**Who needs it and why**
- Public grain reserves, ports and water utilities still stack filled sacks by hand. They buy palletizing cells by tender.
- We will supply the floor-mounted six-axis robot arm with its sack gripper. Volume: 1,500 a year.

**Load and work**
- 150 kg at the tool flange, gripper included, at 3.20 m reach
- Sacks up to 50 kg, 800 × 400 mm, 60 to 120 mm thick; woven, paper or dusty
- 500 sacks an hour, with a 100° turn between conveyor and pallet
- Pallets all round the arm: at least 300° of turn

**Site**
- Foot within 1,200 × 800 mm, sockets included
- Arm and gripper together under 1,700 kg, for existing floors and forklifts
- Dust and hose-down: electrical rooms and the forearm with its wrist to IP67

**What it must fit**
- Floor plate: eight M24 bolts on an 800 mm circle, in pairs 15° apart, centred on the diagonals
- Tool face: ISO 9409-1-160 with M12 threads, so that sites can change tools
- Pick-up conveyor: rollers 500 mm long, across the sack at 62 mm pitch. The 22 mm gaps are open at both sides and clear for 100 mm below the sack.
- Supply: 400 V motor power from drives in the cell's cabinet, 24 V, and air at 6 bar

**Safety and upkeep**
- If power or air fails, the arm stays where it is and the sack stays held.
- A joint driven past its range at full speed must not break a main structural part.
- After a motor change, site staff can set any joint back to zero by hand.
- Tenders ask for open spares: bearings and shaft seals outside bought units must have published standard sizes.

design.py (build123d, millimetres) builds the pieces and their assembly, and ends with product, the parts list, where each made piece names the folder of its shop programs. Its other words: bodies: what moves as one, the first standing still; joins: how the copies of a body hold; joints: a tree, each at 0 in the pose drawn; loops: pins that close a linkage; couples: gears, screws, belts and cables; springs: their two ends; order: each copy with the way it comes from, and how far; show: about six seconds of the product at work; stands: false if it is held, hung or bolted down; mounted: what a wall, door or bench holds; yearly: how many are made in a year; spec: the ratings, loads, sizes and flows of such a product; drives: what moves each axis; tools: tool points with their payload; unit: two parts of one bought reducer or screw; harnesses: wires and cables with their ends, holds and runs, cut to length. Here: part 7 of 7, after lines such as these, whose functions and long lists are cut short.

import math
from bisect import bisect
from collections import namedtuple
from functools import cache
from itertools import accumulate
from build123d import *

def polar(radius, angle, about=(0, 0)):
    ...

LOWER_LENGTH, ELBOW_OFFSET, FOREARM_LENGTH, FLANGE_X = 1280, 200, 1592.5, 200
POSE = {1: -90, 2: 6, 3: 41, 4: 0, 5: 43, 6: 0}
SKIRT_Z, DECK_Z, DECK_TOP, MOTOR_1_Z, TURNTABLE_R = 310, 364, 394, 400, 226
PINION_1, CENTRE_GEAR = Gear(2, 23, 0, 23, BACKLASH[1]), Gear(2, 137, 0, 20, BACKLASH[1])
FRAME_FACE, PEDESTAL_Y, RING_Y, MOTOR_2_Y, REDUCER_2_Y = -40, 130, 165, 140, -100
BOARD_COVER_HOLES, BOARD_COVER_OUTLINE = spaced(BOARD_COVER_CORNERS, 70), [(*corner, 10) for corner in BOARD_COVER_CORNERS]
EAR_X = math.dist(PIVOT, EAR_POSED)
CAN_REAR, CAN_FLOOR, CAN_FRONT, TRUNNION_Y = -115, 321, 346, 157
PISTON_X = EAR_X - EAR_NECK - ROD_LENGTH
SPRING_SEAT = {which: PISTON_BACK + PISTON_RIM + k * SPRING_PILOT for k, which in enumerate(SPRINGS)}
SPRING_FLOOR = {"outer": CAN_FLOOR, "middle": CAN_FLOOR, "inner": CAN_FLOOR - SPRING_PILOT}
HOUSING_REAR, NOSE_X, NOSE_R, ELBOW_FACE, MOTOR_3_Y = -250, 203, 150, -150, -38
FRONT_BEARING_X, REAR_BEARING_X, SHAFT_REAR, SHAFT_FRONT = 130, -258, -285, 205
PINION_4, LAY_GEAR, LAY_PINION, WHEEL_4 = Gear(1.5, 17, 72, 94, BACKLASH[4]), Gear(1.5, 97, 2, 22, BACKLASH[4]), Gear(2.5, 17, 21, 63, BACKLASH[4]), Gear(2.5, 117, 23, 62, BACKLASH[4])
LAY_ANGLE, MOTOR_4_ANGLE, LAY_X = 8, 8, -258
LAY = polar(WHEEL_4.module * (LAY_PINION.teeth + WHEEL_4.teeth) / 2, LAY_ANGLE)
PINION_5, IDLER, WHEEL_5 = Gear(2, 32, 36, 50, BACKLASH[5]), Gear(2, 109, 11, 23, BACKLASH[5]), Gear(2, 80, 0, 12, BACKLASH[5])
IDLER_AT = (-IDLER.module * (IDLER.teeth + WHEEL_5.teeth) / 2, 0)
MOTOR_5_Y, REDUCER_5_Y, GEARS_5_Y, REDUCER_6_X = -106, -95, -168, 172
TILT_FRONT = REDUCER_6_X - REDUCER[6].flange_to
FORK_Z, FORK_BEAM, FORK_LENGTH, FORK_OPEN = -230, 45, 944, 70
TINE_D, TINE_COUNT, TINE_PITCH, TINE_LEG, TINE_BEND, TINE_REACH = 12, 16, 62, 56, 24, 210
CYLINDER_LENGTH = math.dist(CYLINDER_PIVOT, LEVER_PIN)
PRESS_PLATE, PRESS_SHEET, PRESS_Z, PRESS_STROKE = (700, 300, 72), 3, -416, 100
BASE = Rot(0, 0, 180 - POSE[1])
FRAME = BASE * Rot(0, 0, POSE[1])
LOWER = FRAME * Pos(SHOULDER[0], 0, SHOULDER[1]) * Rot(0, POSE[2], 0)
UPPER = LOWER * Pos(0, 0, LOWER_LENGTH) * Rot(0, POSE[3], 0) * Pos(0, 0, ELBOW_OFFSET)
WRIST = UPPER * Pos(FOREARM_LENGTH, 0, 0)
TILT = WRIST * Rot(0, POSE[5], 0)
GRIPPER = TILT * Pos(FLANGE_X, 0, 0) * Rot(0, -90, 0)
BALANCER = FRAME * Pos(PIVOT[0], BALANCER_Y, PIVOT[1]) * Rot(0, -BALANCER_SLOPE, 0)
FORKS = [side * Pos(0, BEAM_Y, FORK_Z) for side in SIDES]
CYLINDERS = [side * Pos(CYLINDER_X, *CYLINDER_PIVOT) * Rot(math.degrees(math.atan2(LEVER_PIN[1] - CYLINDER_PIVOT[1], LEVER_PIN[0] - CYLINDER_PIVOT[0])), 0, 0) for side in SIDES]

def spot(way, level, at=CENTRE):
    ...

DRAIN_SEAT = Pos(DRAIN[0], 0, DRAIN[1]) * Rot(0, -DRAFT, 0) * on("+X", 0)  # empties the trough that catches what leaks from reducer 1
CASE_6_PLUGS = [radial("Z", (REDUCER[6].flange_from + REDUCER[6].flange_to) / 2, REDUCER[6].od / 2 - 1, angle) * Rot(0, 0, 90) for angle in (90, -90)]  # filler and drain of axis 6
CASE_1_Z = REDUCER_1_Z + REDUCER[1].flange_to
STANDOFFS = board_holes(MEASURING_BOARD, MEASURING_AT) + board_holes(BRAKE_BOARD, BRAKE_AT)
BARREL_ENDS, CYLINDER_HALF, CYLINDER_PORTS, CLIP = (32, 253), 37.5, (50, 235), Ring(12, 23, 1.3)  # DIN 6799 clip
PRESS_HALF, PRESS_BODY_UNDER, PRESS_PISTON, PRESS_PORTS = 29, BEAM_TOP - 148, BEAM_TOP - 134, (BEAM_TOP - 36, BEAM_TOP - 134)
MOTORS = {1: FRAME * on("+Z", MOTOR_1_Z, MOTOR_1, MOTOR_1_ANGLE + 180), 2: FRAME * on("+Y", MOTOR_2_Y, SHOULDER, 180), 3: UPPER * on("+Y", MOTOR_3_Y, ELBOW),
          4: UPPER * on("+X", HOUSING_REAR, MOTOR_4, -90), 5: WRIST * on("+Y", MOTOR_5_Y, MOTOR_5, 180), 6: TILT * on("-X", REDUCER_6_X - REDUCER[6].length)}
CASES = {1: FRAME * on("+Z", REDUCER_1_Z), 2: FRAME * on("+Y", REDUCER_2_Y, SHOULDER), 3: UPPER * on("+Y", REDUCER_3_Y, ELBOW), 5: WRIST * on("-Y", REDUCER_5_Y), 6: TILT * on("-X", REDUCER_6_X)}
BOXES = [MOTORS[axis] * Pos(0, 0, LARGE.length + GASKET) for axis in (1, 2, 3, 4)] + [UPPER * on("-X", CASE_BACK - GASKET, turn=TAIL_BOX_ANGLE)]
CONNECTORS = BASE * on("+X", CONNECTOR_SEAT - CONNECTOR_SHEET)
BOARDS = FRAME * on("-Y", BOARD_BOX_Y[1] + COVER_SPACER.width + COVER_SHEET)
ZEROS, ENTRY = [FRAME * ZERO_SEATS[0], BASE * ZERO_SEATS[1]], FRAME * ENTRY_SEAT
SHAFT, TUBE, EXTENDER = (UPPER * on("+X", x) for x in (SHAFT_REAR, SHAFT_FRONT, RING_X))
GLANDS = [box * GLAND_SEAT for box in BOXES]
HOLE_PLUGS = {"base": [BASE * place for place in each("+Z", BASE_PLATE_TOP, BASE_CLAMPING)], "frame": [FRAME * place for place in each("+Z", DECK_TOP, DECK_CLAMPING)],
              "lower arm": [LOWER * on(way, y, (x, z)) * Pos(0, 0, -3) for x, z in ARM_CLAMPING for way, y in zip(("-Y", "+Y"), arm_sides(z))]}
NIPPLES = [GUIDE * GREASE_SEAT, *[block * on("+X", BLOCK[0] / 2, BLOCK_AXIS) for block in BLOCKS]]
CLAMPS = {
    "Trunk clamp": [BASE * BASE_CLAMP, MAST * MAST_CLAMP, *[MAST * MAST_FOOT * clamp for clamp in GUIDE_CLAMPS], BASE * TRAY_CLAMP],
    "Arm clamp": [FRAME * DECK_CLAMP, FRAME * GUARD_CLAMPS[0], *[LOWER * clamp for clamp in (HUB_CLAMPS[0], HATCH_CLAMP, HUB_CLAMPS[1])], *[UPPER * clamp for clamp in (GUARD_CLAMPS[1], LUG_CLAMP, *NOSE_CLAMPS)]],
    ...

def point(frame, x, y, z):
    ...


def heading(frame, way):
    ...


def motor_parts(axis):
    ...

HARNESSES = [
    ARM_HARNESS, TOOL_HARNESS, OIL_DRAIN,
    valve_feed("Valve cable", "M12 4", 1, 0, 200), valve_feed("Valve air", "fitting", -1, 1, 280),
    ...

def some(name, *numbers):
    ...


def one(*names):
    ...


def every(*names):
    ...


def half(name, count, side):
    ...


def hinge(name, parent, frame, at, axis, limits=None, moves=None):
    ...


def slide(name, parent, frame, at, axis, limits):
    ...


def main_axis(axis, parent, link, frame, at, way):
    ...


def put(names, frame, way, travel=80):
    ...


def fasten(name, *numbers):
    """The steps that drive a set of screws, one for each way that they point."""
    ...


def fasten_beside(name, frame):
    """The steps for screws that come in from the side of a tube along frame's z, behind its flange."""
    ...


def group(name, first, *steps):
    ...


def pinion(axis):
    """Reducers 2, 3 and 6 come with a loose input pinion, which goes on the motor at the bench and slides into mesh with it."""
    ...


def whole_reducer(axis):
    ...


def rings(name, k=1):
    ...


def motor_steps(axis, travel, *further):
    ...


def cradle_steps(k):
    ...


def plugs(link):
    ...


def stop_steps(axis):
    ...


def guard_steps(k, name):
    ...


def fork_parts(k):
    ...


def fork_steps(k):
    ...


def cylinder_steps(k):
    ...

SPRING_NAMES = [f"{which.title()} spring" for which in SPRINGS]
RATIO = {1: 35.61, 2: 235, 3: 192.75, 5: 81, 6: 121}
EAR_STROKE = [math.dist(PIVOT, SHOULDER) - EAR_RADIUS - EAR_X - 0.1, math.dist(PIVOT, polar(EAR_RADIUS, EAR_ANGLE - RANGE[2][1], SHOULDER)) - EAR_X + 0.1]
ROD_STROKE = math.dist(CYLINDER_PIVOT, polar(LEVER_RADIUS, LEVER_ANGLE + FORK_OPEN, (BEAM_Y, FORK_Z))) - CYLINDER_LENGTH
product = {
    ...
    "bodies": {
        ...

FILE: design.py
        "layshaft": [*one("Layshaft", "Lay gear"), *some("Lay bearing inner", 1, 2)],
        "idler": one("Idler", "Idler bearing outer", "Idler circlip"),
        "wheel 5": one("Wheel 5", "Reducer 5 input"),
        "balancer": [*one("Balancer housing", "Guide sleeve", "Rod wiper", "Grease nipple", "End cover", "Rear cap", *SPRING_NAMES), *[f"{name}-{k}" for name in ("Rod bush", "Cradle spacer", "Cradle bearing inner") for k in (1, 2)],
                     *every("Guide screw", "End cover screw", "Rear cap screw")],
        "piston": one("Piston", "Pull rod", "Piston bolt", "Ear stud", "Link ear", "Ear bearing outer"),
        **{f"fork {k}": fork_parts(k) for k in (1, 2)},
        **{f"barrel {k}": [f"Cylinder barrel-{k}"] for k in (1, 2)},
        **{f"rod {k}": [f"Cylinder rod-{k}", f"Rod pin-{k}", f"Pin clip-{k + 2}"] for k in (1, 2)},
        "press": [*one("Press slide", "Press plate"), *some("Press plate screw", 1, 2, 3, 4)],
    },
    "joins": [  # flange sealant lies in the bolted joints of axis 4's oil room: housing, gear case and cover; wheel, shaft and forearm tube
        ["Protection tube-1", "Sealing tube-1", "snap"], ["Idler circlip-1", "Idler-1", "snap"],
        *[[plug, f"{link.capitalize()}-1", "press"] for link in HOLE_PLUGS for plug in plugs(link)],
        *[[*one(a, b), "press"] for a, b in (
            ("Axis 1 seal", "Frame"), ("Nose seal", "Arm housing"), ("Tail seal", "Case cover"), ("Tail sleeve", "Wheel 4"),
            ("Front bearing outer", "Arm housing"), ("Rear bearing outer", "Arm housing"), ("Front bearing inner", "Axis 4 shaft"), ("Rear bearing inner", "Axis 4 shaft"), ("Lay gear", "Layshaft"),
            ("Idler axle", "Wrist housing"), ("Idler bearing inner", "Idler axle"), ("Idler bearing outer", "Idler"), ("Wheel 5", "Reducer 5 input"),
            ("Tilt bearing outer", "Wrist housing"), ("Ear bearing outer", "Link ear"), ("Pinion bearing", "Case cover"), ("Tilt seal", "Wrist housing"), ("Rod wiper", "Guide sleeve"))],
        *[[dowel, "Adapter-1", "press"] for dowel in some("Flange dowel", 1, 2)],
        *[[pinion(axis), motor_parts(axis)[1], "press"] for axis in POSE],
        *[[f"Dowel-{k + 1}", name, "press"] for k, name in enumerate(one("Arm housing", "Gear case", "Forearm tube", "Wrist housing", "Tool flange"))], ["Cover dowel-1", "Gear case-1", "press"],
        *[[f"Standoff-{k + 1}", "Board cover-1", "press"] for k in range(len(STANDOFFS))],
        *[[a, b, "press"] for k in (1, 2) for a, b in (
            (f"Lay bearing inner-{k}", "Layshaft-1"), (f"Rod bush-{k}", "Guide sleeve-1"),
            (f"Cradle bearing outer-{k}", f"Cradle bracket-{k}"), (f"Cradle seal-{k}", f"Cradle bracket-{k}"), (f"Cradle cap-{k}", f"Cradle bracket-{k}"))],
        *[[a, b, "press"] for k in (1, 2, 3, 4) for a, b in ((f"Pivot bush-{k}", f"Bearing block-{k}"), (f"Pivot pin-{k}", f"Fork beam-{(k + 1) // 2}"))],
        *[[tine, f"Tine bar-{k}", "weld"] for k in (1, 2) for tine in half("Tine", TINE_COUNT, k)],  # MAG, along both sides of the leg
        *[["Guard strut-1", plate, "weld"] for plate in one("Guard foot", "Cable guard")],  # MAG, all round
    ],
    "joints": [
        main_axis(1, "base", "frame", FRAME, (0, 0, SKIRT_Z - 30), "+Z"),
        main_axis(2, "frame", "lower arm", LOWER, (0, FRAME_FACE, 0), "+Y"),
        main_axis(3, "lower arm", "arm housing", LOWER, (0, ELBOW_FACE, LOWER_LENGTH), "+Y"),
        main_axis(4, "arm housing", "forearm", UPPER, (FRONT_BEARING_X, 0, 0), "+X"),
        main_axis(5, "forearm", "tilt housing", WRIST, (0, 0, 0), "+Y"),  # the wrist's whole range; beyond about 100 degrees each way the cell's program keeps this long gripper off the forearm
        main_axis(6, "tilt housing", "gripper", TILT, (TILT_FRONT, 0, 0), "+X"),
        *[hinge(f"rotor {axis}", link, MOTORS[axis], (0, 0, 10), "+Z") for axis, link in zip(POSE, ("frame", "frame", "arm housing", "arm housing", "forearm", "tilt housing"))],
        hinge("centre gear", "frame", FRAME, (0, 0, CASE_1_Z), "+Z"),
        hinge("layshaft", "arm housing", UPPER, spot("X", LAY_X, LAY), "+X"),
        hinge("idler", "forearm", WRIST, spot("Y", GEARS_5_Y, IDLER_AT), "+Y"),
        hinge("wheel 5", "forearm", WRIST, (0, GEARS_5_Y, 0), "+Y"),
        hinge("balancer", "frame", BALANCER, (0, 0, 0), "+Y", (-17, 23)),
        slide("piston", "balancer", BALANCER, (CAN_FRONT, 0, 0), "+X", EAR_STROKE),
        *[hinge(f"fork {k}", "gripper", FORKS[k - 1], (0, 0, 0), "+X", (0, FORK_OPEN)) for k in (1, 2)],
        *[hinge(f"barrel {k}", "gripper", CYLINDERS[k - 1], (0, 0, 0), "+X", (-1, 5)) for k in (1, 2)],
        *[slide(f"rod {k}", f"barrel {k}", CYLINDERS[k - 1], (0, CYLINDER_PORTS[1], 0), "+Y", (-0.1, ROD_STROKE + 0.1)) for k in (1, 2)],
        slide("press", "gripper", GRIPPER, (0, 0, PRESS_BODY_UNDER), "+Z", (0, PRESS_STROKE)),
    ],
    "loops": [{"between": ["piston", "lower arm"], "at": point(BALANCER, EAR_X, 0, 0), "axis": heading(BALANCER, "+Y")},
              *[{"between": [f"rod {k}", f"fork {k}"], "at": point(CYLINDERS[k - 1], 0, CYLINDER_LENGTH, 0), "axis": heading(CYLINDERS[k - 1], "+X")} for k in (1, 2)]],
    "couples": [
        *[{"follows": joint, "drive": f"axis {axis}", "ratio": way * RATIO[axis], "between": one(f"Reducer {axis} input", f"Reducer {axis} {part}"), "unit": True}
          for joint, axis, way, part in (("centre gear", 1, -1, "case"), ("rotor 2", 2, 1, "carrier"), ("rotor 3", 3, -1, "case"), ("wheel 5", 5, 1, "carrier"), ("rotor 6", 6, -1, "carrier"))],
        *[{"follows": follows, "drive": drive, "ratio": -driver.teeth / follower.teeth, "between": one(*names)} for follows, drive, follower, driver, names in (
            ("rotor 1", "centre gear", PINION_1, CENTRE_GEAR, ("Pinion 1", "Centre gear")),
            ("layshaft", "axis 4", LAY_PINION, WHEEL_4, ("Layshaft", "Wheel 4")), ("rotor 4", "layshaft", PINION_4, LAY_GEAR, ("Pinion 4", "Lay gear")),
            ("idler", "wheel 5", IDLER, WHEEL_5, ("Idler", "Wheel 5")), ("rotor 5", "idler", PINION_5, IDLER, ("Pinion 5", "Idler")))],
    ],
    "springs": [{"copy": f"{which.title()} spring-1", "from": ["balancer", point(BALANCER, SPRING_FLOOR[which], 0, 0)], "to": ["piston", point(BALANCER, PISTON_X + seat, 0, 0)]} for which, seat in SPRING_SEAT.items()],
    "drives": [  # the lesser of what the reducer or the teeth bear and the motor's torque through them, less 15% in a reducer and 2% in a spur stage
        *[{"joint": f"axis {axis}", "by": motor_parts(axis)[:2], "rated": rated, "peak": peak, "speed": speed, "brake": True}
          for axis, rated, peak, speed in ((1, 3136, 7840, 100), (2, 6990, 17500, 90), (3, 4900, 12250, 90), (4, 1310, 2800, 170), (5, 1225, 3060, 120), (6, 784, 1960, 190))],
        *[{"joint": f"fork {k}", "by": [f"Cylinder barrel-{k}", f"Cylinder rod-{k}"], "rated": 95, "peak": 110, "speed": 240} for k in (1, 2)],
        {"joint": "press", "by": one("Press cylinder", "Press slide"), "rated": 990, "peak": 1180, "speed": 300},
    ],
    "tools": [{"on": "Tool flange-1", "at": point(GRIPPER, 0, 0, 0), "payload_kg": 150}],  # at the flange: gripper and sack together
    "stands": False,
    "mounted": ["Base-1"],  # by the site's eight M24 bolts
    "spec": {"grams": 1390000 + 98000, "volts": 400,  # the arm, and an estimate for the gripper
             "ip": 67,
             "mates": [["Tool flange-1", "PCD 160"]]},
    "harnesses": HARNESSES,
    "order": [
        {"put": ["Base-1"]}, put(plugs("base"), BASE, "+Z", 10),
        put("Large oil plug-5", BASE * DRAIN_SEAT, "+Z", 20), put("Trunk clamp-1", BASE, "-Z", 160), *fasten("Base clamp screw"), put("Earth lock washer-2", BASE, "-Z", 220), *fasten("Earth screw", 2),
        group("turning frame", "Frame-1", put(plugs("frame"), FRAME, "+Z", 10), put("Stop pin-1", FRAME, "-Z", 60), *fasten("Stop pin screw"), put("Axis 1 seal-1", FRAME, "-Z", 100),
              group("reducer 1", whole_reducer(1), put("Reducer 1 O-ring-1", FRAME, "+Z", 30), put("Centre gear-1", FRAME, "+Z", 30), *fasten("Centre gear screw")),
              put("@reducer 1", FRAME, "-Z", 90), *fasten("Reducer 1 screw"), put("Zero plate-1", FRAME, "+Y", 20), *fasten("Zero plate screw", 1, 2)),
        put("Zero plate-2", BASE, "+Y", 20), *fasten("Zero plate screw", 3, 4),
        put("Drain O-ring-1", BASE, "+Z", 120), put("@turning frame", FRAME, "+Z", 130), *fasten("Base bolt"),
        group("sealing tube", "Sealing tube-1", put("Tube O-ring-1", BASE, "+Z", 210)), put("@sealing tube", BASE, "-Z", 420), *fasten("Tube screw"), put("Drain nipple-1", BASE, "-Z", 180), put("Protection tube-1", BASE, "+Z", 270),
        put("Trunk bracket-1", FRAME, "+Z", 30), put("Arm clamp-1", FRAME, "+Z", 30), *fasten("Frame clamp screw"),
        group("trunk guide", "Trunk guide-1", *[put(plate, FRAME, "+Z", 600) for plate in one("Spiral cam", "Spiral hub")], *fasten("Spiral hub screw"),
              *[put(f"Trunk clamp-{k}", CLAMPS["Trunk clamp"][k - 1], "+Z", 20) for k in (3, 4)], *fasten("Trunk guide screw", 1, 2), *fasten("Spiral cam screw")),
        put("@trunk guide", FRAME, "-Z", 610), *fasten("Trunk guide screw", 3, 4), put("Trunk clamp-2", CLAMPS["Trunk clamp"][1], "+Z", 10), *fasten("Tab screw"),
        put("Large oil plug-2", FRAME, "+Z", 20), put(some("Large oil plug", 1, 3, 4), FRAME, "+Y", 20),
        group("reducer 2", whole_reducer(2), put("Reducer 2 O-ring-1", FRAME, "+Y", 110)), put("@reducer 2", FRAME, "-Y", 240), *fasten("Reducer 2 screw"),
        group("lower arm", "Lower arm-1", put(plugs("lower arm")[::2], LOWER, "-Y", 15), put(plugs("lower arm")[1::2], LOWER, "+Y", 15)), put("@lower arm", FRAME, "-Y", 90), *fasten("Shoulder bolt"), *stop_steps(2),
        *motor_steps(1, 60), *motor_steps(2, 260), *fasten("Frame motor screw"),
        group("upper arm", "Arm housing-1", put("Front bearing outer-1", UPPER, "+X"), put("Nose seal-1", UPPER, "+X", 30),
              group("tube shaft", "Forearm tube-1", put("Dowel-3", UPPER, "+X", 20), put("Axis 4 shaft-1", UPPER, "-X", 20), *fasten("Root screw"), put("Front bearing inner-1", UPPER, "-X", 470)),
              put("@tube shaft", UPPER, "+X", 520), put(rings("Rear"), UPPER, "-X"), put("Dowel-1", UPPER, "-X", 20),
              put("Gear case-1", UPPER, "-X", 50), *fasten("Gear case screw"), put(["Dowel-2", "Cover dowel-1"], UPPER, "-X", 20),
              put("Bearing shim-1", UPPER, "-X", 150),
              group("gears 4", "Wheel 4-1", put("Tail sleeve-1", UPPER, "-X", 100),
                    group("layshaft", "Layshaft-1", put("Lay gear-1", UPPER, "-X", 70), put(rings("Lay", 2), UPPER, "-X", 30), put(rings("Lay", 1), UPPER, "+X", 30)),  # on a press, with the shaft's end on the anvil
                    put("@layshaft", UPPER, (0, *polar(1, LAY_ANGLE)))),
              put("@gears 4", UPPER, "-X", 150), *fasten("Wheel screw"),  # wheel and layshaft go in together and in mesh, for the lay gear overhangs the wheel
              group("case cover", "Case cover-1", put(one("Tail seal", "Pinion bearing"), UPPER, "+X", 30)), put("@case cover", UPPER, "-X", 60), *fasten("Case cover screw"),
              put("Box gasket-5", UPPER, "-X", 20), put("Connection box-5", UPPER, "-X", 20),
              group("reducer 3", whole_reducer(3), put("Reducer 3 O-ring-1", UPPER, "+Y")), put("@reducer 3", UPPER, "-Y", 210), *fasten("Reducer 3 screw"),
              *stop_steps(3),
              put(some("Small oil plug", 1, 2), UPPER, "+Y", 20), put(some("Small oil plug", 3, 4), UPPER, "-X", 20)),
        put("@upper arm", UPPER, "+Y", 100), *fasten("Elbow bolt"),
        *motor_steps(3, 340), *motor_steps(4, 100, (UPPER, "+Y", 12), (UPPER, "+X", 50), (UPPER, "+Y", 150)), *fasten("Housing motor screw"),
        group("extender", "Arm extender-1", put("Extender O-ring-1", UPPER, "-X", 20), put("Extender O-ring-2", UPPER, "+X", 20)), put("@extender", UPPER, "+X", 30), *fasten_beside("Extender screw", EXTENDER),
        group("wrist", "Wrist housing-1", put("Dowel-4", WRIST, "-X", 20), put("Tilt seal-1", WRIST, "+Y", 40), put(rings("Tilt"), WRIST, "+Y", 30),
              group("tilt unit", "Tilt housing-1",
                    group("drive 6", whole_reducer(6), put("Reducer 6 O-ring-1", TILT, "-X", 40), *motor_steps(6, 70), *fasten("Motor 6 screw")), put("@drive 6", TILT, "+X", 270), put("Swivel stay-1", TILT, "+X", 30), *fasten("Reducer 6 screw"),
                    group("tool flange", "Tool flange-1", put("Dowel-5", TILT, "-X", 30)), put("@tool flange", TILT, "+X", 20), *fasten("Flange screw"),
                    *[put(f"Small oil plug-{k + 7}", CASES[6] * seat, "+Z", 20) for k, seat in enumerate(CASE_6_PLUGS)]),
              put("@tilt unit", WRIST, "+X", 320),
              group("reducer 5", whole_reducer(5), put("Wheel 5-1", WRIST, "-Y", 30), put(one("Reducer 5 O-ring", "Hub O-ring"), WRIST, "+Y", 30)), put("@reducer 5", WRIST, "-Y"), *fasten("Reducer 5 screw"), *fasten("Tilt bolt"),
              group("journal", "Journal-1", put("Journal O-ring-1", WRIST, "-Y", 20)), put("@journal", WRIST, "+Y", 50), put("Cable carrier-1", WRIST, "+Y", 20), *fasten("Journal screw"),
              put(one("Wrist clamp", "Loop clamp"), WRIST, "+Y", 190), put("Conduit clamp-1", WRIST, "-Z", 20), *fasten("Wrist clamp screw"),
              *motor_steps(5, 320), *fasten("Motor 5 screw"),
              group("idler", "Idler-1", put(rings("Idler"), WRIST, "-Y", 40), put("Idler circlip-1", WRIST, "-Y", 20), put("Idler axle-1", WRIST, "-Y", 70), put("Idler spacer-1", WRIST, "+Y", 50)), put("@idler", WRIST, "-Y", 70),
              put("Gear gasket-1", WRIST, "-Y", 50), put("Gear cover-1", WRIST, "-Y", 50), *fasten("Gear cover screw"), put(some("Small oil plug", 5, 6), WRIST, "-Y", 20)),
        put("@wrist", WRIST, "+X", 30), *fasten_beside("Wrist screw", EXTENDER),

        group("balancer", "Balancer housing-1",  # closed on a press; the piston then rests on the end cover, and a jack there pushes the ear into line with its shaft
              group("guide", "Guide sleeve-1", put("Rod bush-1", BALANCER, "+X", 50), put("Rod bush-2", BALANCER, "-X", 50), put("Rod wiper-1", BALANCER, "+X", 20), put("Grease nipple-1", NIPPLES[0], "+Z", 10)),
              put("@guide", BALANCER, "+X", 220), *fasten("Guide screw"),
              put(one(*SPRING_NAMES), BALANCER, "-X", 530),
              group("piston", "Piston-1", put("Pull rod-1", BALANCER, "+X", 30), *fasten("Piston bolt")), put("@piston", BALANCER, "-X", 590),
              put("End cover-1", BALANCER, "-X", 30), *fasten("End cover screw"),
              put("Ear stud-1", BALANCER, "+X", 40), put("Link ear-1", BALANCER, "+X", 40), put(rings("Ear"), BALANCER, "+Y", 40),
              *cradle_steps(1), *cradle_steps(2)),
        put("Ear spacer-1", FRAME, "-Y", 100), put("@balancer", BALANCER, "-X", 560), *fasten("Cradle bolt"), put("Ear shaft-1", FRAME, "-Y", 100), *fasten("Ear lock screw"), put("Rear cap-1", BALANCER, "-X", 20), *fasten("Rear cap screw"),
        put("Conduit fitting-1", UPPER, "-Z", 20),
        *[put(f"{name}-{k}", CLAMPS[name][k - 1], "+Z", 110 if k in (3, 4, 5) else 20) for name, numbers in (("Arm clamp", (3, 4, 5, 7, 8, 9)), ("Tail clamp", [1])) for k in numbers],
        *fasten("Arm clamp screw"), *fasten("Housing clamp screw"),
        group("adapter", one("Adapter", "Swivel ring"), put("Flange dowel-1", GRIPPER, "+Z", 20), put("Flange dowel-2", GRIPPER, "-Z", 20),
              put("Swivel arm-1", GRIPPER, "+Y", 40), *fasten("Swivel arm screw"), put("Conduit clamp-3", GRIPPER, "-X", 20), *fasten("Swivel clamp screw")),
        put("@adapter", GRIPPER, "-Z", 90), *fasten("Adapter screw"), *fasten("Stay screw"),
        group("gripper", "Top plate-1", put(some("Long beam", 1, 2), GRIPPER, "-Z", 20), *fasten("Top plate screw"), put(some("Cross beam", 1, 2, 3, 4), GRIPPER, "-Z", 50), *fasten("Cross beam screw"),
              put(some("Parking pin", 1, 2), GRIPPER, "+Z", 30), *fasten("Parking pin screw"), put(some("Cylinder foot", 1, 2), GRIPPER, "-Z", 20), *fasten("Cylinder foot screw"),
              put(one("Press cylinder", "Press slide"), GRIPPER, "-Z", 20), *fasten("Press mount screw"), put(one("Valve box", "Regulator"), GRIPPER, "+Z", 20), *fasten("Valve screw")),
        put("@gripper", GRIPPER, "-Z", 120), *fasten("Gripper screw"), put("Press plate-1", GRIPPER, "-Z"), put(some("Press plate screw", 1, 2, 3, 4), GRIPPER, "-Z", 20),
        *fork_steps(1), *fork_steps(2), *fasten("Block screw"), *[put(half("Cheek plate", 2, k), FORKS[k - 1], "+Y", 20) for k in (1, 2)], *fasten("Cheek screw"),
        *cylinder_steps(1), *cylinder_steps(2),
        group("tray", "Cable tray-1", put("Trunk clamp-5", BASE, "+Z", 20), *fasten("Tray clamp screw")), put("@tray", BASE, "-Z", 80), *fasten("Tray screw"),
        *guard_steps(1, "Shoulder guard"), put("Guard post-1", UPPER, "-Y", 20), *guard_steps(2, "Elbow guard"),
        *[put(f"Gland-{k}", GLANDS[k - 1], "+Z", 12) for k in (1, 2, 3, 4)], put("Tail gland-1", GLANDS[4], "+Z", 20), put("Cable entry-1", ENTRY, "+Z", 20), *fasten("Entry screw"),
        group("connector plate", "Connector plate-1", put(["Power socket-1", "Air union-1", "Drain cock-1", *some("Signal socket", 1, 2)], CONNECTORS, "-Z", 30), *fasten("Socket screw"),
              put("Earth lock washer-1", CONNECTORS, "+Z", 10), *fasten("Earth screw", 1)),
        put("Connector gasket-1", CONNECTORS, "-Z", 20), put("@connector plate", CONNECTORS, "-Z", 40), *fasten("Connector screw"),
        group("boards", "Board cover-1", put(some("Standoff", *range(1, len(STANDOFFS) + 1)), BOARDS, "-Z", 20), put(one("Measuring board", "Brake board"), BOARDS, "+Z", 20), *fasten("Board screw"),
              put("Button guard-1", BOARDS, "-Z", 20), put("Guard frame-1", BOARDS, "-Z", 20), *fasten("Guard screw"), put("Vent-1", BOARDS, "-Z", 20),
              put("Board gasket-1", BOARDS, "+Z", 60), put(some("Cover spacer", *range(1, len(BOARD_COVER_HOLES) + 1)), BOARDS, "+Z", 20)),
        put("@boards", BOARDS, "-Z", 60), *fasten("Board cover screw"),
        *[put(f"{name}-{k + shift}", BOXES[k - 1], "+Z", 20) for k in (1, 2, 3, 4, 5) for name, shift in (("Box gasket", len(BOXES)), ("Box lid", 0))], *fasten("Frame lid screw"), *fasten("Housing lid screw"), *fasten("Tail lid screw"),
        put(one("Hatch cover", "Tube gasket", "Wrist gasket"), FRAME, "+Y", 30), put(one("Tube cover", "Harness cover"), FRAME, "+Y", 50), *fasten("Hatch screw"), *fasten("Tube cover screw"), *fasten("Harness cover screw"),
        put("Conduit clamp-2", WRIST, "+Y", 20), *fasten("Cover clamp screw"),
        group("cable guard", "Guard foot-1", put("Guard strut-1", LOWER, "+Y", 20), put("Cable guard-1", LOWER, "+Y", 20)), put("@cable guard", LOWER, "+Y", 30), *fasten("Guard foot screw"),
    ],
    "show": [
        {"move": {"axis 2": 14, "axis 3": -10, "axis 5": -4, "fork 1": FORK_OPEN, "fork 2": FORK_OPEN, "press": PRESS_STROKE}, "seconds": 1},
        {"move": {"fork 1": 0, "fork 2": 0, "press": 50}, "seconds": 0.5},
        {"move": {"axis 1": 45, "axis 2": -6, "axis 3": -28, "axis 4": 12, "axis 5": 34, "axis 6": 35}, "seconds": 1.2},
        {"move": {"axis 1": 100, "axis 2": 30, "axis 3": -26, "axis 4": 0, "axis 5": -4, "axis 6": 100}, "seconds": 1.2},
        {"move": {"fork 1": FORK_OPEN, "fork 2": FORK_OPEN, "press": 0}, "seconds": 0.5},
        {"move": {"axis 1": 0, "axis 2": 0, "axis 3": 0, "axis 5": 0, "axis 6": 0, "fork 1": 0, "fork 2": 0}, "seconds": 1.8},
    ],
}
